Hand-over note after visiting an offshore inspection and repair contractor.

They need a tethered, work-class underwater vehicle (ROV) with two manipulator arms for valve work, cutting and recovery around subsea structures. We would build about 12 a year, each to order for a single customer. Tools and instruments will differ from job to job, and the crew must be able to mend it on deck.

What it has to do:
- Work in sea water down to 1,800 m.
- One arm has seven functions, lifts 68 kg anywhere in its range and reaches at least 1.4 m from its shoulder. Its jaw opens 85 mm and takes 19 mm T-bar handles to ISO 13628-8.
- The other arm holds on to structures and lifts 136 kg in its grip.
- Neither arm may drop its load when power fails.
- Push with 2 kN at standstill ahead, sideways and upward.
- Float up to 20 kg light, so that a dead vehicle comes up by itself.

What it has to fit:
- Their surface set gives 3,000 V at 400 Hz, 35 kW, with a stop button on the console. The armoured umbilical has a 30 mm core with power and optical fibres.
- Deck space with the arms stowed is 2.9 m long and 1.5 m wide. Headroom is 2.9 m with the lifting gear on.
- The handling system takes 1,500 kg in air. The lift point must carry the vehicle plus 1,000 kg of trapped water, doubled for the ship's heave, with the pull up to 10° off vertical.

Money: a build cost of about €450,000 without surface equipment, and no more than €25,000 of tooling for our own parts. Processes and suppliers are open.

## Design

**What the sea, the winch and the arms ask**

1. **Load cases.** 1,800 m is 18 MPa. The arm carries 68 × 9.81 = 667 N, the grabber 1,334 N. My mass budget is 1,180 kg, so the lift is (1,180 + 1,000) × 9.81 × 2 = 42.8 kN. I design for 45 kN.

**Staying upright and pushing in every direction**

2. **Foam above, machinery below.** Syntactic foam of 385 kg/m³ lifts about 640 kg per m³, and 0.87 m³ is needed. It goes into two floats on top of an open frame, together 725 mm deep, with wells for the upright thrusters and bays that flood. The transformer and reservoir sit aft against the weight of the arms. Five lead weights come off as tools are added.

3. **Four level thrusters at 45°, three upright.** Each gives about 1 kN. Two ahead and two sideways would give just 2 kN each way. Four at 45° give 4 × cos 45° = 2.8 kN both ways. Two upright ones would again have no margin; three give 3 kN.

4. **One electric thruster, used seven times.** The 300 mm propeller needs 26 N·m at 1,080 rpm, which is 2.9 kW. A frameless motor gives that directly, without gears. Hydraulic thrusters would need some 20 kW of oil power, and the pump delivers 207 bar × 38 l/min = 13 kW. Two 6004 bearings take the thrust; the tail bearing floats 0.4 mm.

**Lifting 68 kg at arm's length**

5. **Hydraulic cylinders on levers.** Full reach needs about 1,310 N·m at the shoulder. A 5 N·m electric motor would need a gear of about 375:1 at 70% efficiency, plus a brake and a dry housing at each joint. A 40 mm cylinder gives 26 kN, and pilot checks in the valves lock it when power fails.

6. **Each axis, need against least available** (own weight in air included):
- Azimuth, vehicle heeled 20°: 450 N·m; 19.5 kN × 38 mm = 740.
- Shoulder at full reach: 1,310; 26 kN × 79 mm = 2,050. Fully raised with the forearm level: 760; 26 kN × 32 mm = 840.
- Elbow: 690; 34.1 kN × 29 mm = 1,000. This needs a 50 mm bore.
- Forearm yaw: 470; 21.9 kN × 26 mm = 570.
- Wrist pitch: 310; 21.9 kN × 27 mm = 590.
- Wrist spin: a gerotor motor gives 205 N·m, enough for 68 kg held 0.3 m off the axis.
- Jaw: the piston pulls 19.5 kN, which leaves at least 4.9 kN of grip before friction. Holding 68 kg at a friction of 0.2 takes 1.7 kN.
- Grabber shoulder, level: 1,210; 26 kN × 77 mm = 2,000. Its azimuth matches the arm's.

7. **Pivots and links.** The links are 6061-T6. Shoulder and elbow turn on 40 mm stainless trunnions in phenolic bushes. At the relief setting of 230 bar the elbow cylinder puts 45 kN on two bushes: 22.6 kN / (40 × 18 mm) = 31 MPa. In each base two 60 mm bushes stand 50 mm apart and take 1,310 / 0.05 = 26 kN each from the arm's load, or 11 MPa. The azimuth cylinder pushes above them and can bring the upper bush to about 34 MPa.

8. **Titanium only in the slim forearm.** A 46 mm square barrel keeps 2.5 mm of wall at its mouth: 20.7 × 20.5 / 2.5 = 170 MPa. That is above aluminium's endurance of roughly 100 MPa, so the barrel is titanium grade 2. The other barrels have room for 5.5 mm or more and stay aluminium.

9. **One wrist for both arms.** A piston inside the hollow shaft works either a parallel jaw or a claw.

**Hanging from a heaving ship**

10. **A latch over a fixed bullet.** Two sprung dogs catch the bullet's head. It tops a 110 × 10 mm post of duplex 2205 stainless. The vehicle hangs 8° bow down, so a pull 10° off vertical can lean 18° from the post. At the winch's limit, 49 kN, that puts 15.1 kN sideways at the socket's top, 1.05 m above the stays: 15.9 kN·m / 72,100 mm³ + 15 = 235 MPa. 316 yields at 205, the duplex at 450. Two stays lead the side load into the frame. When the pull leans toward the bow they also push the post up, by about 15.1 × 1.61 / 0.56 × 515 / 277 = 81 kN. Just below them the post then bears 261 MPa, and the lift beams take 47 + 81 = 128 kN. These are 100 mm deep and would reach 128 kN × 493 mm / 4 / 57,700 mm³ = 273 MPa, above the 240 at which 6061-T6 yields, so they need a stronger section; 50 mm square box would reach 306 MPa even in a straight lift.

**Keeping 3,000 V and sea water apart**

11. **Oil wherever possible, and one dry pod of our own.** The tether ends in an oil-filled housing. It feeds the 15 kW pump motor and a 20 kW transformer rectifier, 35 kW together. Compensators hold the oil 0.7 bar above the sea, so polycarbonate windows suffice. The drives and the main controller need air and share one pod, 240 mm across with an 18 mm wall. Its hoop stress is 2 × 18.1 × 120² / (120² − 102²) = 130 MPa.

12. **Cables and hoses.** Each thruster has its own fuse, drive and pair of cables. Each cylinder has two hoses, each wrist five. Two clamps take the tether's drag. The surface button cuts the 3,000 V, and the drives stop when the link is lost or a leak is sensed.

**Making, at 12 a year**

- Frame: sawn 6061 box and laser-cut plate, MIG welded; front and middle posts bent from 5052 with an inner radius of 1.5 thicknesses, rear posts sawn from angle.
- Floats, HDPE fenders and windows: routed. The upper float gets potted inserts, as foam holds no thread.
- Ducts, 84 a year: rotationally moulded HDPE with an even 4 mm wall and rounded edges. Six screws centre each duct and let it shrink and swell.
- Propellers, 84 a year: investment cast A356; the gate is ground off, and bore and keyway are cut.
- Links, manifolds and valve cases: milled from plate or solid.
- Cylinders: bored from square bar, with flat seats for ports and sensors.
- Housings, caps, shafts and wrists: turned, then milled.
- Latch: S355, laser-cut, rolled, welded and painted; dogs milled from stainless.
- Boards: FR4, etched and populated.
- Bought: motors, bearings, seals, pump set, transformer, valves, compensators, drives, connectors, rotators, cameras, lamps, sonar.

**Assembly and service**

1. Weld skid and top frame; anodise them.
2. Bolt machinery and pod to the floor.
3. Hang lift post, termination, valve packs, junction boxes and five thrusters in the top frame. Lower it and bolt on the posts.
4. Lower the foam over the lift post; add the bow thrusters.
5. Fit the arms, light bar, instruments and latch.
6. Lay cables and hoses, fill and bleed the oil, trim in a tank.

Each arm base stands on four M12 bolts, and each thruster comes off by six M8 screws.

**Check against the brief**

- Depth 1,800 m: to be tested. The pod's caps, pierced for connectors, are the weak spot; the stress between their holes must be worked out first.
- 68 kg anywhere in the range: missed when the bow dips. With the vehicle level every axis holds it by calculation, the raised shoulder with 840 against 760 N·m. The load can tip the vehicle 25°; that shoulder, raised to 84° but then leaning at 59°, would need about 690 + 70 × cos 59° / cos 84° = 1,035 N·m. Its cylinder needs a 50 mm bore, 40.6 kN × 32 mm = 1,300 N·m, in a wider barrel. That barrel and the arm's lower stop must be worked out together: lowered, the barrel must clear the base's bolt heads, and with the elbow folded the wrist must stay off the wear plate, which it can now strike.
- Reach 1.4 m: met, 1.56 m to the jaw tips. The elbow never straightens beyond 52°.
- Jaw 85 mm and T-bars: met, 96 mm, with 19 mm grooves.
- Grabber 136 kg: met by calculation at the shoulder with the vehicle level; the claw's hold is to be tested.
- Loads held without power: to be tested. The pilot checks sit ahead of each wrist's rotary union and motor, which can leak. If grip or spin creeps, the wrist needs a check valve of its own and a brake.
- 2 kN each way: to be tested; calculated at 2.8 and 3 kN.
- Up to 20 kg light: to be tested; I estimate 10 kg at the budgeted mass. At 1,360 kg it is missed: the vehicle sinks, up to 170 kg heavy. Up to 180 / 640 = 0.28 m³ more foam must then go into the bays, adding 108 kg in air. How much waits for the weighing; its shape must be worked out round the stays, the tether and the thruster wells.
- Supply: to be tested. Pump motor and transformer at their full ratings add up to 35 kW, with nothing left for losses. So the controller holds the thrusters and the 24 V supply below 15 kW together: 35 − 15 − 15 = 5 kW is left for losses, still to be measured. At full thrust the level thrusters draw 4 × 3.3 = 13.2 kW (5.5 A at 600 V each) and the 24 V supply 0.8 kW; 2 kN takes less.
- Deck space: met, 2.58 × 1.32 m.
- Headroom: met, about 2.6 m over the tether loop.
- 1,500 kg: to be weighed. The budget is 1,180 kg, but the pieces may add up to nearly 1,360, or 1,470 with the added foam. That leaves 30 kg for the stronger lift path and the foam that floats it.
- Lift point: missed; to be tested once strengthened. At 1,180 kg the case is 43 kN; at 1,360 kg it is 46 kN, above the 45 kN that I design for. The vehicle also hangs 8° bow down, so the pull can lean 18° from the post. At the winch's limit, (1,500 + 1,000) × 9.81 × 2 = 49 kN, the duplex post bears 261 of its 450 MPa, but the lift beams would yield. Bullet, stays, lift beams, latch, socket and their welds must still be worked out for 49 kN at 18°.
- Cost: not costed, neither the build against €450,000 nor the duct and propeller tooling against €25,000; both need quotes before release. One thruster design, one wrist, welded stock sections and low-cost moulds serve it.

Trade-offs, of which the tipping and the upward thrust stay open until the buyer has answered:
- The vehicle hangs about 8° bow down in air, because the post stands aft of the centre of mass.
- 68 kg at full reach tips the bow down about 25° unless the grabber holds on. The grabber's own load pulls harder, 136 × 1.7 m = 231 kg·m from the vehicle's middle against 68 × 2.4 m = 163; that tilt is still to be calculated.
- Both arms fully loaded use 2 kN of the upward thrust. That leaves 3 − 2 = 1 kN; if the buyer wants the full 2 kN on top, the upright thrusters must grow.
- The grabber has no position sensors.

**A lift path to work out, a vehicle that may sink**

Beyond the duplex post, the model that follows does not yet have the stronger lift path, the added foam or the wider shoulder cylinder with its lower stop. All three hold up its release.

design.py (build123d, millimetres) builds the pieces and their assembly, and ends with product, the parts list, where each made piece names the folder of its shop programs. Its other words: bodies: what moves as one, the first standing still; joins: how the copies of a body hold; joints: a tree, each at 0 in the pose drawn; stops: copies that meet at the end of a range; loops: pins that close a linkage; springs: their two ends; cables: drawn only; order: each copy with the way it comes from, and how far; show: about six seconds of the product at work; yearly: how many are made in a year; spec: the ratings, loads, sizes and flows of such a product; drives: what moves each axis; tools: tool points with their payload; balances: it walks, flies, swims or balances. Part 1 of 7:

FILE: design.py
"""Work-class ROV: foam over an open frame, seven ducted thrusters, a seven-function arm and a grabber. X aft, Y to starboard, Z up."""
import math
from contextlib import contextmanager

from build123d import *


# ---- Patterns of points
def both(points):
    """The points, and their mirror images across the first axis."""
    return [(p[0], s * p[1], *p[2:]) for s in SIDES for p in points]


def symmetric(half):
    """A whole outline from the half above the first axis."""
    return [*half, *[(p[0], -p[1], *p[2:]) for p in reversed(half)]]


def grid(xs, ys):
    return [(x, y) for x in xs for y in ys]


def square(pitch):
    return grid((-pitch / 2, pitch / 2), (-pitch / 2, pitch / 2))


def polar(radius, angle, centre=(0, 0)):
    return centre[0] + radius * math.cos(math.radians(angle)), centre[1] + radius * math.sin(math.radians(angle))


def ring(radius, count, start=0, centre=(0, 0)):
    return [polar(radius, start + 360 * k / count, centre) for k in range(count)]


def shifted(points, by):
    return [(p[0] + by[0], p[1] + by[1], *p[2:]) for p in points]


def at_x(x, points):
    return [(x, y, z) for y, z in points]


def at_y(y, points):
    return [(x, y, z) for x, z in points]


def at_z(z, points):
    return [(x, y, z) for x, y in points]


def rectangle(x0, x1, y0, y1, radius=0):
    return [(x0, y0, radius), (x1, y0, radius), (x1, y1, radius), (x0, y1, radius)]


# ---- Standard sizes
X, Y, Z = Vector(1, 0, 0), Vector(0, 1, 0), Vector(0, 0, 1)
PORT, STARBOARD = SIDES = (-1, 1)
PITCH = {3: 0.5, 4: 0.7, 5: 0.8, 6: 1, 8: 1.25, 10: 1.5, 12: 1.75, 14: 2, 16: 2, 20: 1.5, 24: 1.5, 36: 3, 80: 2}  # ISO 261, fine from M20
CLEAR = {3: 3.4, 4: 4.5, 5: 5.5, 6: 6.6, 8: 9, 10: 11, 12: 13.5, 16: 17.5}  # ISO 273, medium
CAP_HEAD = {3: (5.5, 2.5), 4: (7, 3), 5: (8.5, 4), 6: (10, 5), 8: (13, 6), 10: (16, 8), 12: (18, 10)}  # ISO 4762: head, key
WASHER = {8: (8.4, 16, 1.6), 12: (13, 24, 2.5)}  # ISO 7089: bore, outside, thickness
LARGE_WASHER = {6: (6.4, 18, 1.6), 8: (8.4, 24, 2), 10: (10.5, 30, 2.5)}  # ISO 7093
FLAT_KEY = {4: 2.5, 5: 3, 6: 4, 8: 5, 10: 6}  # ISO 10642 and ISO 7380
HEXAGON = {6: (10, 4, 5.2), 8: (13, 5.3, 6.8), 10: (16, 6.4, 8.4), 12: (18, 7.5, 10.8), 16: (24, 10, 14.8)}  # ISO 4017 and ISO 7040: flats, head, nut
SINK = 2.24  # ISO 10642 head over thread
DRILL_POINT = math.tan(math.radians(20))
LEAD_IN, KNURL, BUSH_GRIP, END_PLAY = 0.5, 0.04, 0.06, 0.15
CIRCLIP = {25: (23.9, 1.2, 3), 30: (28.6, 1.5, 3.5)}  # DIN 471: groove, thickness, band
BEND = 1.5  # inner radius of a bend over the sheet's thickness
CUT, KEEP = Mode.SUBTRACT, Mode.INTERSECT
SIDE_VIEW = Plane.XZ

# ---- Skid and frame
BOW, STERN, FRAME_Y = -1000, 1084, 613
BEAM, BEAM_WALL, SKID_H, LIFT_BEAM_H = 50, 10, 75, 100  # the wall holds a full diameter of M10 thread
BEAM_Y, INNER_Y = FRAME_Y - BEAM / 2, FRAME_Y - BEAM
PLATE, BAND, BOW_RADIUS, DECK_END = 12, 12, 100, -395
DECK_Z, SKID_Y, RUNNER_FRONT = SKID_H + PLATE, FRAME_Y + BAND, BOW + BOW_RADIUS
RAIL_TOP, RAIL_FRONT = 900, -554
RAIL_Z, RAIL_UNDER, RAIL_START = RAIL_TOP - BEAM / 2, RAIL_TOP - BEAM, RAIL_FRONT + 10
SKID_BEAMS_X = (-795, DECK_END - 4, 340, 750)
TIE_BEAMS_X, TIE_Y = (-60, 830), 220
LIFT_X, LIFT_BEAM_PITCH = 270, 140
LIFT_BOLTS = square(LIFT_BEAM_PITCH)
ARM_X, ARM_Y, ARM_BOLTS, ARM_HUB_D, ARM_PAD = -905, 460, square(130), 90, 15
ARM_BASES = both([(ARM_X, ARM_Y)])
ARM_HOLES = [p for base in ARM_BASES for p in shifted(ARM_BOLTS, base)]
DECK_SCREWS = both([(SKID_BEAMS_X[0], 250), (DECK_END - 13, 150), (DECK_END - 13, 450)])
DECK_DRAINS = grid(range(-750, -600, 45), range(-135, 91, 45))
WEAR_PLATE, WEAR_T, WEAR_SLOTS_X, WEAR_SLOT = (-995, -845, -365, 365), 5, (-937, -880), (28, 410)
WEAR_SCREWS = grid((-965, -865), (-300, 300))
BOLLARD_AT, BOLLARD_H = (-715, 130), 52.5
POST_T, POST_FOOT = 6, DECK_Z + 16
POST_Y, POST_X = FRAME_Y + POST_T, RAIL_FRONT - POST_T
POST_H = RAIL_TOP - POST_FOOT
POST_SIDE = [(0, 0), (55, 0), (55, 540, 60), (160, 750), (160, POST_H), (0, POST_H)]
POST_FACE = [(0, 0), (135, 0), (135, 50, 20), (42, 320, 60), (42, 445, 60), (150, 750), (150, POST_H), (0, POST_H)]
POST_WINDOWS = [(82, 722, 44), (73, 660, 32), (60, 612, 22)]
POST_LOW_WINDOWS = [(77, 100, 32), (62, 165, 22)]
POST_BOLTS, POST_FOOT_BOLTS = (30, 85, 138), [(34, 20), (34, 60)]
FOOT_W, FOOT_OUTLINE = 64, [(-225, 0), (160, 0), (160, 20), (55, 100, 10), (-5, 100, 10), (-225, 24)]
FOOT_BOLTS = [(-195, 0), (120, 0)]
MID_POSTS_X, MID_POST_W, MID_POST_WEB, MID_POST_EAR = (306, 730), 48, 50, 84
SKID_BOLT_Z = 40
MID_POST_HALF = (RAIL_Z - SKID_BOLT_Z) / 2
REAR_POST_LEG = 75
REAR_POST_BOLTS = grid((30, 58), (BEAM / 2, RAIL_Z))
SIDE_BAND_END = STERN + POST_T - REAR_POST_LEG - 1
BOW_BAND_SCREWS_X, SIDE_BAND_SCREWS_X = (-860, -740, -564, -475), (-340, -50, 49, 421, 500, 900, 980)
COLUMN_X, COLUMN_FOOT, COLUMN_BOLTS = RAIL_FRONT + BEAM / 2, (-35, 35, -70, 70), both([(0, 52)])
STERN_PLATE_X = 860
FLOOR_WINDOWS = [(-350, -20, -170, 170), (-350, -160, -490, -230), (-120, 250, -500, -260), (30, 280, -50, 190), (-200, 280, 290, 530), (400, 610, -540, -430), (790, 1010, 150, 390),
                 (790, 940, -395, -30)]
WASH_WINDOW = [(400, -390), (610, -390), (610, -262), (695, -262), (695, 390), (530, 390), (530, 335), (400, 335)]  # the aft vertical thrusters blow through it

# ---- Thruster: Z runs from the duct's mouth to the motor's tail, X toward its foot
DUCT_R, DUCT_BORE_R, DUCT_L, DUCT_WALL, DUCT_BAND_W, DUCT_BAND_T = 185, 152, 160, 4, 45, 6
DUCT_SEAT_R, DUCT_BAND_Z = DUCT_R - DUCT_BAND_T, DUCT_L - DUCT_BAND_W
DUCT_SCREW_ANGLES, DUCT_PLAY = (54, 90, 126, 234, 270, 306), 1.1  # the screws centre the duct as pins, and let it shrink and swell
FOOT_X, BRACKET_T, MOTOR_HALF, MOTOR_CORNER_R = 192, 6, 46, 57.5
FOOT_HOLES = at_x(FOOT_X - BRACKET_T, grid((-68, 68), (185, 250, 315)))
BRACKET_EDGE = [(FOOT_X - BRACKET_T, 335), (135, 335, 20), (20, 285, 60), (-192, 188, 6)]
BRACKET_WINDOWS = [(112, 242, 44), (-122, 187, 26)]
MOTOR_BOLTS = grid((-48, 48), (197, 238))
MOTOR_NOSE, MOTOR_FLANGE, MOTOR_TAIL, TAIL_CAP_T = 140, (180, 255), 410, 15
STATOR_D, ROTOR_D, ROTOR_BORE, STACK_Z, STACK_L, WINDING_D, WINDING_L = 85, 60, 24, 192, 180, 78, 10  # 26 N m is 26 kPa of shear in the gap
MOTOR_FLOOR, TAIL_SEAL_Z = STACK_Z - WINDING_L - 4, 402
NOSE_BEARINGS_Z, TAIL_BEARING_Z, TAIL_FLOAT, SHAFT_SHOULDER_Z = (143, 155), 397, 0.4, 167
SEAL_CAP_Z, SEAL_CAP_SCREWS, TAIL_CAP_SCREWS = 122, ring(30, 3), square(72)
TAIL_PORTS, OIL_PORT = [(25, 0), (-25, 0)], (-58, 0, 188)
MOTOR_EARTH, FRAME_EARTH_Y = (OIL_PORT[0], 25, 218), 170  # the bow thrusters hang in the foam, so a wire bonds each to the frame and its anodes
PROPELLER_R, BLADES, BLADE_PITCH, HUB_R, HUB_Z = 150, 4, 260, 32, (48, 112)
BLADE_SECTIONS = [(22, 50, 10), (55, 76, 8), (90, 104, 6.5), (125, 130, 5), (153, 148, 4)]  # radius, chord, thickness
KEY_W, KEY_L, KEY_Z = 5, 36, 84  # DIN 6885 A, tight in the shaft (P9) and shut in by the hub
KEYWAY_W, KEYWAY_TOP = KEY_W + 0.06, 10.3  # D10, a sliding fit
SPINNER_L, NOSE_SEAT, TAIL_SEAT, NOSE_BORE, TAIL_BORE = 36, 20.01, 15.01, 42.02, 32.02  # the turning rings are pressed on (k5), the standing rings slide in (H7)
SHAFT_PROFILE = [(0, HUB_Z[0] + 1), (7.99, HUB_Z[0] + 1, 1), (7.99, HUB_Z[1]), (NOSE_SEAT / 2, HUB_Z[1], 1), (NOSE_SEAT / 2, 141.7), (9.5, 141.7), (9.5, NOSE_BEARINGS_Z[0]), (NOSE_SEAT / 2, NOSE_BEARINGS_Z[0]),
                 (NOSE_SEAT / 2, SHAFT_SHOULDER_Z), (13.5, SHAFT_SHOULDER_Z, 0.5), (13.5, STACK_Z, 0.5), (ROTOR_BORE / 2 - 0.02, STACK_Z), (ROTOR_BORE / 2 - 0.02, STACK_Z + STACK_L + 2, 1),
                 (10, STACK_Z + STACK_L + 2), (10, TAIL_BEARING_Z, 0.5), (TAIL_SEAT / 2, TAIL_BEARING_Z), (TAIL_SEAT / 2, TAIL_BEARING_Z + 10, 1), (0, TAIL_BEARING_Z + 10)]
MOTOR_BORE = [(STATOR_D / 2 + 0.02, MOTOR_TAIL, 1), (STATOR_D / 2 + 0.02, STACK_Z), (WINDING_D / 2 + 1, STACK_Z), (WINDING_D / 2 + 1, MOTOR_FLOOR), (18.5, MOTOR_FLOOR), (18.5, SHAFT_SHOULDER_Z),
              (NOSE_BORE / 2, SHAFT_SHOULDER_Z), (NOSE_BORE / 2, MOTOR_NOSE, 1.5)]
ELBOW_RISE, ELBOW_REACH = 2.6, 3.6  # an elbow fitting's height and arm, in thread diameters
CONNECTOR_THREAD = 12
CONNECTORS = {"Bulkhead connector": (CONNECTOR_THREAD, 14, 20, 55), "Power connector": (20, 20, 28, 75)}  # thread, its length, flats, length with the plug
THRUSTER_ANGLE, BOW_DUCT, STERN_DUCT, OVERHANG_Z = 45, (-598, 450), (790, 475), 1255
THRUSTER_PAD_Z, VERTICAL_Y = (170, 335), 235
VERTICAL_REACH, VERTICAL_Z = BEAM / 2 + PLATE + FOOT_X, RAIL_TOP - 4 + THRUSTER_PAD_Z[0]
WELLS = [(COLUMN_X + VERTICAL_REACH, 0), *both([(LIFT_X + LIFT_BEAM_PITCH / 2 + VERTICAL_REACH, VERTICAL_Y)])]
BOW_THRUSTERS = {f"{name} bow": Location(Plane((BOW_DUCT[0], s * BOW_DUCT[1], OVERHANG_Z - FOOT_X), Z, polar(-1, s * THRUSTER_ANGLE))) for name, s in (("port", PORT), ("starboard", STARBOARD))}
STERN_THRUSTERS = {f"{name} stern": Location(Plane((STERN_DUCT[0], s * STERN_DUCT[1], RAIL_UNDER - PLATE - FOOT_X), Z, polar(1, -s * THRUSTER_ANGLE))) for name, s in (("port", PORT), ("starboard", STARBOARD))}
VERTICAL_THRUSTERS = {f"{name} vertical": Location(Plane((*well, VERTICAL_Z), -X, -Z)) for name, well in zip(("forward", "port", "starboard"), WELLS)}
THRUSTERS = BOW_THRUSTERS | STERN_THRUSTERS | VERTICAL_THRUSTERS

# ---- Floats, rub strips and light bar
FLOAT_FRONT, FLOAT_AFT, FLOAT_Y, FLOAT_TOP, FLOAT_NOSE = -1000, 1120, 625, 1625, -760
FLOAT_SIDE = [(FLOAT_FRONT, OVERHANG_Z), (FLOAT_AFT, OVERHANG_Z), (FLOAT_AFT, 1525, 40), (1000, FLOAT_TOP, 60), (-700, FLOAT_TOP, 200), (FLOAT_FRONT, 1555, 20)]
FLOAT_END = [(-FLOAT_Y, OVERHANG_Z), (FLOAT_Y, OVERHANG_Z), (FLOAT_Y, 1540, 50), (555, FLOAT_TOP, 50), (-555, FLOAT_TOP, 50), (-FLOAT_Y, 1540, 50)]
SCALLOP_LIP, SCALLOP_DEEPEST, SCALLOP_ROOF = (172, 935), (252, 1110), 135  # distance from the thruster's axis, height
WELL_D, TETHER_HOLE, TETHER_HOLE_D, LIFT_HOLE_D = 408, (335, 150), 50, 114
BAY_Y, BAY_ROOF, BAY_VENT = 545, 1505, (960, 0)  # the bays flood from below and vent through the roof
BAYS = [symmetric([(780, BAY_Y, 80), (-115, BAY_Y, 80), (-115, 300, 50), (-10, 300, 50)]), rectangle(880, 1040, -425, 425, 50)]
FLOAT_STUDS = both([(-440, 530, OVERHANG_Z)])
TIE_RODS, TIE_POCKET_D, TIE_POCKET, TIE_WASHER_T, TIE_ROD_L = grid(TIE_BEAMS_X, (-TIE_Y, TIE_Y)), 100, 45, 10, 790
INSERT_D, INSERT_L = 20, 30
STRIP_T, STRIP_TOP, STRIP_SCREW_Z = 25, 1412, 1334
STRIP_SCREWS_X, CORNER_SCREW_X, CHEEK_SCREW_X, STERN_SCREWS_Y = range(-662, 851, 216), 1050, -891, range(-500, 501, 250)
STRIP_FRONT_SEAM, STRIP_AFT_SEAM = (-866, -702), (1040, 876)  # x at the lower and the upper edge
BAR_FRONT, LINER_T = -1400, 65
CHEEK_T = LINER_T + STRIP_T
CHEEK_OUTLINE = [(BAR_FRONT, OVERHANG_Z, 20), (STRIP_FRONT_SEAM[0] - 3, OVERHANG_Z), (STRIP_FRONT_SEAM[1] - 3, STRIP_TOP + 2), (-1004, 1555, 10), (BAR_FRONT, 1490, 20)]
LIGHT_TUBES, TUBE_D, TUBE_WALL, TUBE_PLUG_L = [(-1368, 1462), (-1368, 1290)], 54, 3, 40
TUBE_BOLTS, TUBE_HALF = ring(17, 4), FLOAT_Y + STRIP_T - CHEEK_T
TUBE_CLIPS_Y, CLIP_W = [(-470, 470), (-75, -470, 470)], 12
CHEEK_BOLTS = grid((-1048, -1023), (1295, 1408, 1520))
CHEEK_SLEEVE_D, CHEEK_SLEEVE_WALL, TUBE_SLEEVE_D, TUBE_SLEEVE_WALL = 12, 1.5, 16, 2.5  # the bolts clamp through these sleeves
CHEEK_BLOCK_W, CHEEK_BLOCK_Z, CHEEK_BLOCK_BOLTS_Z = 64, (1270, 1540), (1350, 1465)
UPRIGHT_W, UPRIGHT_BOLTS_Z = 78, (1330, 1450)
UPRIGHT_OUTLINE = [(-1368, OVERHANG_Z + 2), (FLOAT_FRONT, OVERHANG_Z + 2), (FLOAT_FRONT, 1550), (-1368, 1494), (-1368, 1435), (-1392, 1435), (-1392, 1317), (-1368, 1317)]
UPRIGHT_CLEAT, CLEAT_HOLE = (60, 1300, 1480), 36
TREADS = [(-660, -100, 250, 520), (-40, 330, 290, 520), (790, 960, 290, 520)]

# ---- Cylinders: the barrel's pin lies along Y at the origin, the rod points along Z, the ports face X
LARGE = dict(name="Large", rod_size="Large", side=52, bore=40, rod=20, thread=14, floor=26, barrel=196, gland=12, guide=True, spigot=12, piston=18, shut=250, stroke=140, speed=40, port_y=9,
             tail=52, tail_r=26, tail_pin=30, tail_bush=(34, 40), eye=20, eye_r=17, shank=32, pin=16, bush=(18, 20), screw=6, screw_l=25, screw_pitch=40, neck=18)
ELBOW = LARGE | dict(name="Elbow", side=64, bore=50, barrel=164, stroke=108, screw=8, screw_l=30, screw_pitch=48, neck=22)  # it lifts by pulling: 1000 N m at full reach
SMALL = dict(name="Small", rod_size="Small", side=46, bore=40, rod=16, thread=12, floor=23, barrel=151, gland=7, guide=False, spigot=14, piston=18, shut=183, stroke=96, speed=45, port_y=14,
             tail=16, tail_r=12, tail_pin=12, tail_bush=(14, 15), eye=16, eye_r=13, shank=22, pin=12, bush=(14, 15), screw=6, screw_l=14, screw_pitch=36, neck=17)
STUD_RELIEF, STUD_CORD, MAGNET_DEPTH, MAGNET_W, MAGNET_LAND = 1.5, 2, 2, 2.5, 2
WORKING_BAR, RELIEF_BAR, MOUTH_STEP = 207, 230, 2 * LEAD_IN
SEAL_CORD, SEAL_GROOVE = 2.5, (2, 3.4)  # ISO 3601 groove for the O-rings, which are all static: depth, width
PISTON_SEAL, PISTON_SEAL_Z = (3.75, 3.2), 8.5  # ISO 7425-1 groove; the seal stays between the barrel's two ports
ROD_SEAL, GUIDE_RING, WIPER = (3.75, 3.2), (2.5, 5.6), (3, 4)  # ISO 7425-2 and ISO 10766 grooves and the wiper's open seat
ROD_SEAL_UNDER, GUIDE_RING_UNDER = 10, 17.5  # their middles under the gland's face
BANJO_D, BANJO_H, BANJO_STUD, BANJO_REACH = 13, 13, 6, 22
SENSOR_SECTION, SENSOR_OVERRUN, SENSOR_Y = (7, 12), 6, -14  # a sensor reaches so far past both ends of the magnet's travel

# ---- Arm bases and pivots: X points forward, or out along each link
BASE_SIDE, BASE_T, BASE_BOSS_D, BASE_TOP, BASE_HUB_L, THRUST_T = 166, 20, 140, 36, 56, 2
BASE_RING_Z, BASE_RING_T, BASE_RING_SCREWS = 28, 9, ring(62, 8, 22.5)
ARM_ANODE_T, COVER_ANODE_X, FOREARM_ANODE_X, WEB_ANODE_X = 8, 130, 40, 236  # the bushes insulate the links, so they carry anodes of their own
SPIGOT_D, SPIGOT_BUSH, RETAINER_T, RETAINER_SCREWS = 60, (65, 40), 10, ring(18, 3)
YOKE_Z, YOKE_FLOOR, YOKE_FRONT, YOKE_BACK, YOKE_HALF = BASE_TOP + THRUST_T, 82, 46, -74, 73
SHOULDER_Z, SHOULDER_ROD_PIN = 186, (27, -75)
AZIMUTH_Z, AZIMUTH_ROD_PIN, AZIMUTH_SLOT_X, ROD_SLOT = 59, (-58, 55), 2, 22
ANCHOR_REACH, ANCHOR_ANGLE, ANCHOR_H, ANCHOR_FOOT, ANCHOR_FOOT_T, ANCHOR_BOLTS = 321, 41.5, 104, (-30, 96, -72, 72), 18, grid((-14, 33, 80), (-58, 58))
ANCHOR_AT, ANCHOR_PAD_T, ANCHOR_PAD_Y = polar(ANCHOR_REACH, -ANCHOR_ANGLE, (ARM_X, ARM_Y)), 20, 136
ANCHOR_THREADS = [polar(across, 90 - ANCHOR_ANGLE, polar(along, -ANCHOR_ANGLE, ANCHOR_AT)) for along, across in ANCHOR_BOLTS]
TRUNNION_D, TRUNNION_SEAT, TRUNNION_SCREWS, CHEEK_PLATE_T, PIVOT_GAP, PIVOT_BUSH_D = 40, 6, square(17), 20, 1, 45
TRUNNION_L = CHEEK_PLATE_T + PIVOT_GAP + TRUNNION_SEAT
ARM_HALF, GRABBER_HALF = 58, 52  # half the width of the inner link at a trunnion
UPPER_Y = ARM_HALF + PIVOT_GAP

# ---- Seven-function arm
ARM_AXES = "azimuth", "shoulder", "elbow", "yaw", "pitch", "spin", "jaw"
SHOULDER_POSE, ELBOW_POSE, YAW_POSE, PITCH_POSE, SPIN_POSE = 66, -172, 18, -15, 0
UPPER_L, SHOULDER_TAIL_PIN, ELBOW_TAIL_PIN = 720, (317, -22), (413.5, 0)
UPPER_OUTLINE = [(0, 0, 48), (330, 240, 300), (585, -236, -200), (UPPER_L, 0, 66), (565, 75, 40), (110, 29, 40)]
BACK_COVER_FROM, BACK_COVER_L, BACK_COVER_T, BACK_COVER_SCREWS = UPPER_OUTLINE[5], 440, 12, both([(40, 69), (220, 69), (400, 69)])
BACK_COVER_ANGLE = math.degrees(math.atan2(UPPER_OUTLINE[4][1] - BACK_COVER_FROM[1], UPPER_OUTLINE[4][0] - BACK_COVER_FROM[0]))
ELBOW_HUB_R, ELBOW_ROD_PIN, ELBOW_FACE, HOSE_WAY = 60, (-54, -30), 96, (38, 43)
YAW_AT, YAW_ROD_PIN, YAW_LEVEL, YAW_TAIL_PIN = (160, 80), (1, 55), 24, (232, 16)
FOREARM_HALF, FOREARM_PLATE_T, FOREARM_SIDE_T, FOREARM_L = 60, 12, 15, 292
FOREARM_IN, FOREARM_GAP, FLANGE_T = FOREARM_HALF - FOREARM_PLATE_T, FOREARM_HALF - FOREARM_SIDE_T, 1.5
FOREARM_ROW = FOREARM_HALF - FOREARM_SIDE_T / 2
FOREARM_SCREWS_X, FOREARM_END, FOREARM_SIDE_START, FOREARM_NOTCH = range(81, 241, 53), 256, 46, 206
FOREARM_MOUNTS = grid(FOREARM_SCREWS_X, (-8,))  # threads for a wrist camera, kept clean by screws
PITCH_TAIL_PIN, PITCH_ROD_PIN, SMALL_SLOT = (62, -34), (2, -55), 18
PITCH_CLEVIS, PITCH_CLEVIS_SCREWS = (36, 75, -FOREARM_IN, -12), [(54, -19), (68, -19)]
YAW_CLEVIS, YAW_CLEVIS_SCREWS, YAW_CLEVIS_SEAT = (220, 260, 2, FOREARM_IN), [(253, 11), (253, 28)], 3
KNUCKLE_L, KNUCKLE_FLANGE = 100, 12
PIVOT_PIN_D, PIVOT_FLANGE_D, PIVOT_FLANGE_T, PIVOT_SCREWS = 20, 54, 5, ring(20, 6)

# ---- Grabber
GRABBER_AXES = "azimuth", "shoulder", "spin", "jaw"
GRABBER_POSE, GRABBER_SPIN_POSE = 61, 0
GRABBER_PLATE_T, GRABBER_L, GRABBER_AXIS_Z, GRABBER_TAIL_PIN = 12, 480, 42, (313, -54)
GRABBER_IN = GRABBER_HALF - GRABBER_PLATE_T
GRABBER_OUTLINE = [(0, 0, 44), (*GRABBER_TAIL_PIN, 32), (467, -16, 0), (467, 102, 0), (20, 72, 30)]
WEB_T, WEB_LEVELS, WEB_SCREWS_X, WEB_ENDS = 12, (-6, 92), range(62, 413, 70), (46, 426)
SPACERS_X, SPACER_SCREWS_Z, WRIST_BLOCK_X = (168, 308), (22, 62), 448
WRIST_BLOCK_SCREWS = [(WRIST_BLOCK_X, GRABBER_AXIS_Z + s * 22) for s in SIDES]

# ---- Wrist and jaws: Z runs out from the wrist's mounting face
WRIST_D, WRIST_L, WRIST_MOTOR_FLANGE, WRIST_MOTOR_D, WRIST_MOTOR_L = 120, 165, 18, 79.9, 68
WRIST_SCREWS = [polar(50, angle) for angle in (35, 145, 215, 325)]
WRIST_PORT_ANGLES = (150, 165, 180, 195, 210)  # spin, jaw, drain, jaw, spin
WRIST_BEARINGS_Z, WRIST_SEAL_Z, WRIST_FLAT, WRIST_PLUG_Z = (88, 143), 155, (55, 85), 120
WRIST_SHAFT_Z, TANG, NOSE_Z, NOSE_D = 70, (14, 12), 178, 96
JAW_BORE, JAW_ROD, JAW_PISTON_Z, JAW_PISTON_L, JAW_PIN_Z, TONGUE = 40, 20, 118, 14, 219, 11.6
HEAD_T, HEAD_GAP, HEAD_CHEEK, HEAD_ROOT, HEAD_SPIGOT = 16, 19, 33, 52, 7
OIL_WAY_X, CROSS_WAYS_Z, WRIST_MOTOR_SEAL_Z, WRIST_VENT_R = 25, (101.5, 170.5), 28, 33.5
STAB_D, STAB_END, STAB_SEALS_Z, STAB_SEAL, STAB_GROOVE = 12, 111, (96, 107), (9, 1.5), (1.2, 2.1)  # the union's spigot, sealed radially in the shaft
CROSS_PIN_D, SLIDER, LEVER_WALL = 12, (18, 16, 10), 6  # a slider's length, width and thickness; the wall round it
HEAD_SHOULDER = NOSE_Z + HEAD_T + 0.5
HEAD_SCREWS = [polar(41, angle) for angle in (78, 102, 258, 282)]
LEVER_Y, FINGER_HALF, LINK_HALF = 6, 18, 6
CLAW_PIVOT, CLAW_OPENING, CLAW_BOLTS, TINE_T, TINE_SPACER, TINE_PIN_D, TINE_TOOTH = (57, 237), 36, [(-20, 62), (-24, 104)], 15, 18, 16, 7
JAW_PIVOT, JAW_LINK, JAW_LEAN, JAW_OPENING, IDLER_OFFSET = (32, 232), 64, -18, 26, 23
JAW_LINK_END = polar(JAW_LINK, 90 - JAW_LEAN)
FINGER_OUTLINE = [(-12, -11, 4), (34, -11, 8), (34, 14, 10), (6, 68, 3), (-12, 68)]

# ---- Valve packs: Z points forward, Y up
PACK_X, PACK_Y, PACK_Z, PACK_W, PACK_H = RAIL_FRONT + BEAM, 265, 568, 196, 420
MANIFOLD_T, PACK_CASE_T, PACK_WALL, GASKET_T, PACK_WINDOW_T, BEZEL_T = 56, 64, 20, 1, 10, 5
PACK_OUTLINE = rectangle(-PACK_W / 2, PACK_W / 2, -PACK_H / 2, PACK_H / 2, 16)
PACK_ROOM = rectangle(PACK_WALL - PACK_W / 2, PACK_W / 2 - PACK_WALL, PACK_WALL - PACK_H / 2, PACK_H / 2 - PACK_WALL, 12)
BEZEL_WINDOW, KNOB_AT = rectangle(-64, 64, -175, 125, 8), (0, 162)
BEZEL_SCREWS = grid((-88, 88), range(-180, 181, 45)) + grid((-45, 0, 45), (-200, 200))
PACK_CASE_SCREWS = grid((-88, 88), (-157, -22, 157))
STATIONS_Y, GALLERY_X, GALLERY_D, WORK_PORT_X = range(104, -149, -36), 24, 18.5, 48
VALVE_BANK, VALVE_BANK_SCREWS = (132, 26, 24), grid((-55, 55), range(-166, 123, 36))  # four screws round each station
VALVE_PORTS, PORT_SEAL, PORT_SEAL_RECESS = grid((-WORK_PORT_X, -GALLERY_X, GALLERY_X, WORK_PORT_X), STATIONS_Y), (5, 1.5), (8, 1.2)
VALVE_BOARD, VALVE_BOARD_Y, VALVE_BOARD_HOLES, BOARD_T, BOARD_SPACER = (76, 290), -18, grid((-32, 32), (-139, 0, 139)), 1.6, 10
VALVE_BOARD_PLUG, VALVE_PLUGS_Y, PLUG_TOP = (0, -136), range(-68, 129, 28), BOARD_SPACER + BOARD_T + 7
PACK_HANGER_BOLTS_Y, PACK_BACK_BOLTS = (-20, 20), [(0, 170), (0, 30)]
PACK_LEAD, PACK_SENSOR_LEAD, PACK_OIL_PORT = [(x, -PACK_H / 2, PACK_CASE_T / 2 - 6) for x in (-25, 20, 60)]
PACK_VENTS = [(x, PACK_H / 2, PACK_CASE_T / 2 - 6) for x in (-25, 25)]  # relief valve and bleed plug
DRAIN_PORT, SPARE_STATIONS = (PACK_W / 2, 140, MANIFOLD_T / 2), {PORT: (0, 1, 2, 5), STARBOARD: (2,)}
REDUCER_H, KNOB_STEM, KNOB_SEAL = 30, 60, (15.2, 2.7)

# ---- Tether termination and junction boxes: Z points to port
CAN_AT, CAN_BACK_Y, CAN_D, CAN_WALL, CAN_BACK_T, CAN_FLANGE_T = (-312, 597), -215, 320, 10, 25, 15
CAN_L = INNER_Y + CAN_BACK_Y - CAN_BACK_T
CAN_BOLTS, CAN_RING_T, CAN_WINDOW_D, CAN_WINDOW_T, CAN_SIGHT_D = ring(190, 8), 20, 330, 12, 262
CAN_BACK_BOLTS, CAN_POSTS, CAN_POST_L, TERMINAL_PLATE_T = square(150), ring(115, 3, 90), 250, 10
CAN_BOSS_D, CAN_BOSS_H, CAN_EARTH = 25, 6, (-40, -20)
CAN_LEADS, CAN_DRAIN_Z = {"tether": 50, "transformer": 115, "fibre": 180, "pump": 270}, 280
TERMINALS_Y, SPLICE_BOX_Y, TERMINAL_SCREWS = 55, -60, [(-85, 0), (85, 0)]
BRACE_BOLTS_X, BRACE_T, BALL_VALVE_L = (-140, -115), 10, 70
BOXES_X, BOX_Z, BOX_BACK_Y, BOX_SIZE, BOX_WALL, BOX_LID_T = (140, 420), 712, -430, (180, 170, 80), 16, 10
BOX_LID_SCREWS = [p for p in grid((-81, 0, 81), (-76, 0, 76)) if p != (0, 0)]
BOX_BACK_SCREWS, BOX_MODULE_W, MODULE_SCREWS, BOX_OIL_PORT = [(-81, 38), (81, -38)], 90, [(-44, 0), (44, 0)], (54, -BOX_SIZE[1] / 2, 44)
BOX_SOCKETS = [*[(point, -Y) for point in at_y(-BOX_SIZE[1] / 2, grid(range(-54, 28, 27), (28, 55)))], *[((BOX_SIZE[0] / 2, y, 44), X) for y in (-15, 20)]]  # one for each cable
BOX_CABLES = {"lamp box": ["lamp feed", "port flood", "port lamp", "starboard flood", "starboard lamp"],
              "instrument box": ["bar camera", "port camera", "beacon", "starboard camera", "compass", "camera pan", "sonar", "camera tilt", "instrument feed", "video"]}

# ---- Electronics pod: Z runs aft along its axis, Y up
POD_AT, POD_D, POD_WALL, POD_L, POD_CAP_T, POD_SPIGOT, POD_RISE = (-200, 390), 240, 18, 620, 28, 18, 150
POD_SCREWS, POD_FOOT_SCREWS, POD_FLOOR_SCREWS = ring(111, 6), grid((-32, 32), (-70,)), grid((-22, 22), (42,))
POD_SOCKETS = [*[polar(72, angle) for angle in range(0, 181, 30)], *[polar(38, angle) for angle in (165, 90, 15)]]  # round the power connector
FUSE_BLOCK, FUSE_BLOCK_Z, FUSE_BLOCK_RISE, FUSE_BLOCK_SCREWS = (30, 24, 360), 206, 40, both([(0, 188)])
TRAY_Y, TRAY_W, TRAY_L, TRAY_SCREWS = -26, 170, 565, grid((-58, 0, 58), (-46,))
MODULE, MODULE_PLUGS_L, MODULE_SPOTS = (100, 74, 36), 70, grid((-42, 42), range(70, 401, 108))
CONTROL_BOARD, CONTROL_BOARD_Z, CONTROL_BOARD_HOLES = (150, 100), 505, grid((-69, 69), (-44, 44))
CONTROL_BOARD_PLUGS = {"supply": (45, 40), "drives": (-45, 40), "packs": (0, 40), "surface": (40, -40), "boxes": (-40, -40), "lamps": (24, 40), "leak": (-60, -28)}
HEAT_RAIL, HEAT_RAIL_Z, HEAT_GAP = (32, 95, 30, 428), 232, 0.4  # inner and outer edge, depth, length; paste fills the gap to the wall
LEAK_PROBE, LEAK_PROBE_AT = (24, 12, 4), (-60, -POST_T, CONTROL_BOARD_Z + 28)

# ---- Power pack
TRANSFORMER_AT, TRANSFORMER, TRANSFORMER_BOLTS, TRANSFORMER_GLANDS_X = (890, 270), (400, 300, 330), grid((-160, 160), (-175, 175)), (-150, -90, -30)  # it lies crosswise
TRANSFORMER_FEET = shifted([(y, x) for x, y in TRANSFORMER_BOLTS], TRANSFORMER_AT)
RESERVOIR_AT, RESERVOIR, RESERVOIR_BOLTS, RESERVOIR_PORT_ANGLE = (860, -130), (260, 400), square(230), 150
RESERVOIR_PORTS_Z = {"port return": 70, "starboard return": 120, "relief": 170, "case drain": 220}
TRIM_WEIGHT, TRIM_BOLTS = (200, 80, 27), [(-60, 0), (60, 0)]  # 5 kg of lead each, taken off as tools are added
TRIM_STACKS = [(Pos(880, 545, DECK_Z), 4), (Pos(1042, -110, DECK_Z) * Rot(0, 0, 90), 1)]  # place, weights
PUMP_AXIS, PUMP_FACE_X, PUMP_MOTOR, PUMP_BOLTS, PUMP_L = (-435, 325), 620, (240, 440), ring(84, 4, 45), 280
PUMP_LEGS, PUMP_LEG_H, FOOT_T = grid((650, 990), (PUMP_AXIS[0] - 135, PUMP_AXIS[0] + 135)), 105, 15
RELIEF_BLOCK, RELIEF_BOLTS = (-160, -115, 15, -50, 85), [(-60, -35), (0, -35)]
FILTER_AT, FILTER_D, FILTER_L, FILTER_BOLTS = (250, -500, 470), 104, 290, [(-58, -30), (-58, 30)]
SUCTION_AT, SUCTION_D, SUCTION_Z, SUCTION_BEND, STRAINER_X, STRAINER_L = (510, -485), 70, 150, 70, 730, 170
STRAINER_BOLTS, STRAINER_INLET = both([(STRAINER_L / 2, 58)]), 70
COMPENSATORS, COMPENSATOR, COMPENSATOR_BOLTS = [(-47, -380), (150, -380), (110, 70), (300, 70)], (170, 280), both([(0, 160)])
ANODES = [(-300, -535), (-300, 215), (300, -260), (0, 225), (600, 520), (1060, 28)]
FLOOR_FEET = [*ANODES, *TRANSFORMER_FEET, *shifted(RESERVOIR_BOLTS, RESERVOIR_AT), *[p for c in COMPENSATORS for p in shifted(COMPENSATOR_BOLTS, c)], *shifted(STRAINER_BOLTS, (STRAINER_X, SUCTION_AT[1]))]
FLOOR_THREADS = {10: [*FLOOR_FEET, *PUMP_LEGS, *[tuple((place * Pos(*p)).position)[:2] for place, _ in TRIM_STACKS for p in TRIM_BOLTS],
                      *[(x, POD_AT[1] + across) for across, out in POD_FLOOR_SCREWS for x in (POD_AT[0] - POD_CAP_T - out, POD_AT[0] + POD_L + POD_CAP_T + out)]]}

# ---- Cameras, lamps and instruments
PAN_X, PAN_BRACKET_BOLT_Y, PAN_BRACKET_TOP, TILT_Z = -795, 22, RAIL_TOP - 1, 685
ROTATOR_D, ROTATOR_L, ROTATOR_FACE, ROTATOR_SCREWS, OUTPUT_SCREWS = 80, 100, 110, square(40), ring(17, 4, 45)
PAN_FACE_Z = PAN_BRACKET_TOP - POST_T - ROTATOR_FACE
CRADLE_DROP, CRADLE_CAMERA_Z, CRADLE_LAMP_Z = 72, -40, 46
LAMP_BRACKET_BOLTS, LAMP_STANDOFF, LAMP_BRACKET_T, BAR_LAMP_AT, BAR_CAMERA_AT = [(-25, 0), (25, 0)], 60, 4, (-1285, 1395), (-1180, 1395)
SONAR_AT, SONAR_BOLTS, SONAR_L, SONAR_RIB_D, SONAR_RIBS = (-866, 0), both([(0, 56)]), 222, 82, (67, 107, 147)
BEACON_AT, BEACON, COMPASS_AT, COMPASS, INSTRUMENT_BOLT = (-250, 1400), (TUBE_D, 112, (-45, 45)), (400, 1410), (96, 72, ()), 66  # diameter, length, band clips

# ---- Lift point and latch
LIFT_PLATE_T, LIFT_POST_D, LIFT_POST_WALL, LIFT_POST_TOP, BULLET_D, BULLET_NECK = 20, 110, 10, 1815, 100, (1915, 2035)
STAY_W, STAY_T, STAY_ANGLE, STAY_HEAD = 60, 20, 56, (95, 1460)  # two stays lead side loads from the post to the forward tie beam
STAY_FOOT = (LIFT_X - TIE_BEAMS_X[0]) / math.cos(math.radians(STAY_ANGLE)), RAIL_TOP + 45
TETHER_D, TETHER_CLAMP, TETHER_CLAMP_BOLTS, TETHER_CLAMPS_Z = 30, (70, 30, 24, 56), [(-22.5, 0), (22.5, 0)], (-25, 25)  # DIN 3015-2: length, width, axis, height
COLLAR_Z, LATCH_Z, LATCH_RING_T, LATCH_TOP, LATCH_TOP_T, LATCH_BOLTS = 1835, 1912, 15, 2165, 20, ring(120, 6, 30)
LATCH_BARREL_D, LATCH_WALL, LATCH_GAP, LATCH_FLOOR = 170, 8, 36, LATCH_Z + LATCH_RING_T
DOG_WINDOW = 56, 115  # degrees wide, height
DOG_HALF, DOG_SWING, LATCH_OVERRUN = LATCH_GAP - 0.8, 31, 25  # the latch seats so far past the point of hanging that its dogs can swing in
DOG_PIVOT, DOG_SPRING_PIN, SPRING_BOLT, SPRING_Y = (108, 1965), (12, 38), (120, 2135), 17
STRAP_X, STRAP_T, STRAP_W, LUG_T, LUG_PLAY, LUG_PIN_Z = 75, 16, 60, 12, 1, 2245
SOCKET_Z, SOCKET_L, SOCKET_NECK, SOCKET_FLANGE, SOCKET_CONE = 2360, 150, 15, (180, 25), (76, 36)  # the cone narrows upward, so the pull wedges the broomed armour
GUIDE_GAP, GUIDE_LUG, GUIDE_BOLTS, GUIDE_SPACERS = 35, (70, 90), [(132, 2100), (132, 2145)], [(135, 2215), (190, 2280), (262, 2185)]
GUIDE_OUTLINE = [(105, 2078, 10), (190, 2078, 20), (295, 2165, 25), (190, 2325, 40), (105, 2290, 10)]
LIFT_PIN_D, LIFT_PIN_HALF, SOCKET_SWING = 25, STRAP_T / 2 + LUG_PLAY + LUG_T + 0.3, 21

# ---- The way that each cylinder's two banjos point: 90 is toward the rod
HOSE_TURNS = {"arm azimuth": (-90, -65), "grabber azimuth": (-90, -65), "arm shoulder": (60, 60), "arm elbow": (-60, -60), "arm yaw": (100, 110), "arm pitch": (-55, -70), "grabber shoulder": (60, 60)}


# ---- Sketches and features
def outline(corners, plane=Plane.XY):
    """A polygon; a corner's third number is its radius."""
    with BuildSketch(plane) as sketch:
        with BuildLine():
            Polyline(*[c[:2] for c in corners], close=True)
        make_face()
        for c in corners:
            if len(c) > 2 and c[2]:
                fillet(sketch.vertices().sort_by_distance((*c[:2], 0))[0], c[2])
    return sketch.sketch


def belt(circles, plane=Plane.XY):
    """Tangents and arcs anticlockwise round circles (x, y, radius); a negative radius is a hollow, 0 a corner."""
    runs = []
    for a, b in zip(circles, circles[1:] + circles[:1]):
        out = math.degrees(math.atan2(b[1] - a[1], b[0] - a[0]) - math.acos((a[2] - b[2]) / math.dist(a[:2], b[:2])))
        runs.append((polar(a[2], out, a), polar(b[2], out, b)))
    with BuildSketch(plane) as sketch:
        with BuildLine():
            for (start, end), (onward, _) in zip(runs, runs[1:] + runs[:1]):
                line = Line(start, end)
                if math.dist(end, onward) > 1e-6:
                    TangentArc(end, onward, tangent=line % 1)
        make_face()
    return sketch.sketch


def section(profile):
    """Half a section about Z from (radius, z); a third number is that corner's chamfer."""
    points = []
    for before, p, after in zip(profile[-1:] + profile[:-1], profile, profile[1:] + profile[:1]):
        if len(p) > 2:
            points += [tuple(p[i] + (q[i] - p[i]) * p[2] / math.dist(p[:2], q[:2]) for i in (0, 1)) for q in (before, after)]
        else:
            points.append(p)
    return outline(points, Plane.XZ)


def block(x0, x1, y0, y1, z0, z1, mode=Mode.ADD):
    with Locations(((x0 + x1) / 2, (y0 + y1) / 2, (z0 + z1) / 2)):
        Box(abs(x1 - x0), abs(y1 - y0), abs(z1 - z0), mode=mode)


def facing(point, way, x=None):
    """A place with its Z along way."""
    return Location(Plane(origin=point, x_dir=x, z_dir=way))


def boss(points, way, d, length):
    with Locations(*[facing(p, way) for p in points]):
        Cylinder(d / 2, length, align=(Align.CENTER, Align.CENTER, Align.MIN))


def holes(points, way, profile):
    """Holes of one profile (radius, depth) in a face that looks along way."""
    cutter = Solid.revolve(section([(0, -profile[0][1]), *[(r, -depth) for r, depth in profile]]).face(), 360, Axis.Z)
    with Locations(*[facing(p, way) for p in points]):
        add(cutter, mode=CUT)


def drill(points, way, d, depth, blind=False):
    holes(points, way, [(d / 2, 0), (d / 2, depth), (0, depth + blind * DRILL_POINT * d / 2)])


def tap_drill(d):
    return round(d - PITCH[d], 1)


def tap(points, way, d, depth):
    """Blind threads, drilled three pitches deeper. A through thread is drawn as a hole of its major diameter."""
    core, floor = tap_drill(d) / 2, depth + 3 * PITCH[d]
    holes(points, way, [(d / 2, 0), (d / 2, depth), (core, depth), (core, floor), (0, floor + DRILL_POINT * core)])


def ream(points, way, d, depth):
    holes(points, way, [(d / 2 + LEAD_IN, 0), (d / 2, LEAD_IN), (d / 2, depth), (0, depth)])


def countersink(points, way, d, depth):
    holes(points, way, [(SINK * d / 2 + 0.1, 0), (CLEAR[d] / 2, (SINK * d - CLEAR[d]) / 2 + 0.1), (CLEAR[d] / 2, depth), (0, depth)])


def counterbore(points, way, d, sunk, depth):
    holes(points, way, [(CAP_HEAD[d][0] / 2 + 0.5, 0), (CAP_HEAD[d][0] / 2 + 0.5, sunk), (CLEAR[d] / 2, sunk), (CLEAR[d] / 2, depth), (0, depth)])


def hexagon(flats, z=0):
    return outline(ring(flats / math.sqrt(3), 6), Plane.XY.offset(z))


def bent_angle(leg, other, t):
    """The section of a sheet bent once, its outer corner at the origin."""
    return [(0, 0, (BEND + 1) * t), (leg, 0), (leg, t), (t, t, BEND * t), (t, other), (0, other)]


def bent_channel(width, leg, t):
    half = [(width / 2, 0, (BEND + 1) * t), (width / 2, leg), (width / 2 - t, leg), (width / 2 - t, t, BEND * t)]
    return half + [(-c[0], *c[1:]) for c in reversed(half)]


def turned(profile):
    with BuildPart() as piece:
        revolve(section(profile), Axis.Z)
    return piece.part


def sleeve(bore, d, length, edge=LEAD_IN):
    return [(bore / 2, 0, edge), (d / 2, 0, edge), (d / 2, length, edge), (bore / 2, length, edge)]


def other_hand(piece, plane):
    with BuildPart() as mirrored:
        mirror(piece, about=plane)
    return mirrored.part


def unit(name, material, finish, grams, *threads, **more):
    """A bought piece."""
    return {"bought": name, "material": material, "finish": finish, "grams": grams, **({"threads": [t for group in threads for t in group]} if threads else {}), **more}


def threaded(points, way, d, length, male=False):
    """Threads that run from a face against its outward way."""
    return [{"male": male, "d": d, "pitch": PITCH[d], "from": list(p), "to": list(Vector(p) - way * length)} for p in points]


# ---- Standard parts
def make_cap_screw(d, length):
    head, key = CAP_HEAD[d]
    with BuildPart() as screw:
        revolve(section([(0, -length), (d / 2, -length, 0.6), (d / 2, 0), (head / 2, 0), (head / 2, d, d / 10), (0, d)]), Axis.Z)
        extrude(hexagon(key, d), -0.55 * d, mode=CUT)
    return screw.part


def make_flush_screw(d, length):
    with BuildPart() as screw:
        revolve(section([(0, -length), (d / 2, -length, d / 10), (d / 2, (1 - SINK) * d / 2), (SINK * d / 2, 0), (0, 0)]), Axis.Z)
        extrude(hexagon(FLAT_KEY[d]), -0.44 * d, mode=CUT)
    return screw.part


def make_hex_bolt(d, length):
    with BuildPart() as bolt:
        revolve(section([(0, -length), (d / 2, -length, 0.6), (d / 2, 0), (0, 0)]), Axis.Z)
        extrude(hexagon(HEXAGON[d][0]), HEXAGON[d][1])
    return bolt.part


def make_washer(d):
    return make_ring(*WASHER[d])


def make_large_washer(d):
    return make_ring(*LARGE_WASHER[d])


def make_lock_nut(d):
    flats, _, high = HEXAGON[d]
    with BuildPart() as nut:
        extrude(hexagon(flats), high)
        boss([(0, 0, high)], Z, 0.94 * flats, 0.3 * d)
        Hole(d / 2)
    return nut.part


def make_knurled_pin(d, length, midway=False):
    """Its knurl stands proud of the shank: at the end that goes in last, or midway."""
    r, band = d / 2, 0.6 * d
    low = (length - band) / 2 if midway else length - band - d / 8
    return turned([(0, 0), (r, 0, d / 10), (r, low), (r + KNURL, low), (r + KNURL, low + band), (r, low + band), (r, length, d / 10), (0, length)])


def make_o_ring_seal(bore, cord):
    with BuildPart() as seal:
        Torus((bore + cord) / 2, cord / 2)
    return seal.part


def make_ring(bore, d, length):
    """A bearing's ring, a bush, a magnet or a washer."""
    with BuildPart() as plain:
        boss([(0, 0, 0)], Z, d, length)
        Hole(bore / 2)
    return plain.part


def make_bush(bore, d, length):
    return make_ring(bore, d + BUSH_GRIP, length)


def make_lip_seal(bore, d, width):
    return turned([(bore / 2, 0), (d / 2 + 0.1, 0), (d / 2 + 0.1, width, 0.4), (d / 2 - 1.5, width), (d / 2 - 1.5, 2), (bore / 2 + 3, 2), (bore / 2 + 3, width - 1), (bore / 2, width - 1), (bore / 2, width - 2), (bore / 2 + 1, 3), (bore / 2, 1)])


def make_circlip(groove, t, band):
    with BuildPart() as clip:
        boss([(0, 0, 0)], Z, groove + 2 * band, t)
        Hole(groove / 2)
        block(-0.7 * band, 0.7 * band, -groove, 0, 0, t, CUT)
    return clip.part


def make_spacer(d, flats, length):
    """A hexagon spacer with a stud below and a thread above."""
    with BuildPart() as spacer:
        extrude(hexagon(flats), length)
        boss([(0, 0, 0)], -Z, d, 2 * d)
        drill([(0, 0, length)], Z, d, 2.5 * d)
    return spacer.part


ALUMINIUM, SHEET_ALUMINIUM, STAINLESS, BRONZE, STEEL = "aluminium 6061-T6", "aluminium 5052-H32", "stainless steel 316", "phosphor bronze", "structural steel S355"
STRONG = "stainless steel 420"
TITANIUM = "titanium grade 2"
BLACK, PALE, BRIGHT = "#1b1b1d anodised aluminium", "#c9c6bf anodised aluminium", "stainless steel"
CHARCOAL, YELLOW, RED, BLUE, CREAM = "#3b3d41 plastic", "#e8bd1c paint", "#cc2a24 paint", "#0b5c96 plastic", "#efe8d4 plastic"

# ---- Skid and frame
def box_section(height, plane):
    with BuildSketch(plane) as sketch:
        RectangleRounded(BEAM, height, 2)
        Rectangle(BEAM - 2 * BEAM_WALL, height - 2 * BEAM_WALL, mode=CUT)
    return sketch.sketch


def deck_outline(inset, aft):
    return symmetric([(aft, SKID_Y - inset), (BOW + inset, SKID_Y - inset, BOW_RADIUS - inset)])


def make_port_runner():
    with BuildPart() as runner:
        extrude(box_section(SKID_H, Plane.YZ.offset(RUNNER_FRONT)), STERN - RUNNER_FRONT)
        level = SKID_BOLT_Z - SKID_H / 2
        drill([(x, -BEAM / 2, level) for x in (*BOW_BAND_SCREWS_X, *SIDE_BAND_SCREWS_X)], -Y, 10, BEAM_WALL)
        drill([(x, -BEAM / 2, level) for x in MID_POSTS_X], -Y, 16, BEAM)
        drill([(STERN + POST_T - along, -BEAM / 2, z - SKID_H / 2) for along, z in REAR_POST_BOLTS if z < SKID_H], -Y, 10, BEAM_WALL)
        drill([(POST_X + x, BEAM_Y - SKID_Y + FOOT_W / 2, SKID_H / 2) for x, _ in FOOT_BOLTS], Z, 10, BEAM_WALL)
    return runner.part


def make_starboard_runner():
    return other_hand(make_port_runner(), Plane.XZ)


def make_skid_beam():
    with BuildPart() as beam:
        extrude(box_section(SKID_H, SIDE_VIEW), INNER_Y, both=True)
        drill([(0, y, SKID_H / 2) for x, y in DECK_SCREWS if x == SKID_BEAMS_X[0]], Z, 8, BEAM_WALL)
        drill([(x - SKID_BEAMS_X[1], y, SKID_H / 2) for x, y in DECK_SCREWS if x != SKID_BEAMS_X[0]], Z, 8, BEAM_WALL)
        flood_holes(SKID_H)
    return beam.part


def flood_holes(height):
    drill(both([(0, INNER_Y - 60, -height / 2)]), -Z, 14, BEAM_WALL)  # the beams flood freely


def make_floor():
    with BuildPart() as floor:
        extrude(outline(rectangle(DECK_END + 1, STERN, -FRAME_Y + 8, FRAME_Y - 8, 4)), PLATE)
        for window in FLOOR_WINDOWS:
            extrude(outline(rectangle(*window, 30)), PLATE, mode=CUT)
        extrude(outline([(*corner, 25) for corner in WASH_WINDOW]), PLATE, mode=CUT)
        for d, points in FLOOR_THREADS.items():
            drill(at_z(PLATE, points), Z, d, PLATE)
    return floor.part


def make_arm_pad():
    aft = SKID_BEAMS_X[0] - BEAM / 2
    with BuildPart() as pad:
        extrude(outline(symmetric([(aft, INNER_Y), (BOW + BAND + 1, INNER_Y, 40)])), ARM_PAD)
        drill(at_z(ARM_PAD, ARM_BASES), Z, ARM_HUB_D + 1, ARM_PAD)
        drill(at_z(ARM_PAD, ARM_HOLES), Z, CLEAR[12], ARM_PAD)
    return pad.part


def make_deck():
    with BuildPart() as deck:
        extrude(outline(deck_outline(0, DECK_END)), PLATE)
        drill(at_z(PLATE, ARM_BASES), Z, ARM_HUB_D + 1, PLATE)
        drill(at_z(PLATE, ARM_HOLES), Z, CLEAR[12], PLATE)
        drill(at_z(PLATE, DECK_DRAINS), Z, 9, PLATE)
        drill(at_z(PLATE, both([(POST_X + x, SKID_Y - FOOT_W / 2) for x, _ in FOOT_BOLTS])), Z, CLEAR[10], PLATE)
        drill(at_z(PLATE, [BOLLARD_AT, *shifted(COLUMN_BOLTS, (COLUMN_X, 0))]), Z, 10, PLATE)
        drill(at_z(PLATE, both(ANCHOR_THREADS)), Z, CLEAR[12], PLATE)
        drill(at_z(PLATE, both([ANCHOR_AT])), Z, 44, PLATE)
        drill(at_z(PLATE, WEAR_SCREWS), Z, 5, PLATE)
        countersink(at_z(PLATE, DECK_SCREWS), Z, 8, PLATE)
    return deck.part


def make_wear_plate():
    with BuildPart() as plate:
        extrude(outline(rectangle(*WEAR_PLATE, 6)), WEAR_T)
        with BuildSketch():
            with Locations(*[(x, 0) for x in WEAR_SLOTS_X]):
                RectangleRounded(*WEAR_SLOT, 3)
        extrude(amount=WEAR_T, mode=CUT)
        countersink(at_z(WEAR_T, WEAR_SCREWS), Z, 5, WEAR_T)
    return plate.part


def make_bollard():
    return turned(sleeve(CLEAR[10], 46, BOLLARD_H, 2))


def make_bow_band():
    with BuildPart() as band:
        extrude(outline(deck_outline(0, DECK_END)), SKID_H)
        extrude(outline(deck_outline(BAND, DECK_END)), SKID_H, mode=CUT)
        for side in SIDES:
            countersink([(x, side * SKID_Y, SKID_BOLT_Z) for x in BOW_BAND_SCREWS_X], Y * side, 10, BAND)
    return band.part


def make_port_side_band():
    with BuildPart() as band:
        extrude(outline(rectangle(DECK_END + 1, SIDE_BAND_END, 0, DECK_Z, 4)), BAND)
        for x in MID_POSTS_X:
            block(x - MID_POST_EAR / 2 - 1, x + MID_POST_EAR / 2 + 1, 0, DECK_Z, 0, POST_T, CUT)
        countersink([(x, SKID_BOLT_Z, BAND) for x in SIDE_BAND_SCREWS_X], Z, 10, BAND)
        drill([(x, SKID_BOLT_Z, BAND) for x in MID_POSTS_X], Z, 36, BAND)
    return band.part


def make_starboard_side_band():
    return other_hand(make_port_side_band(), Plane.XY)
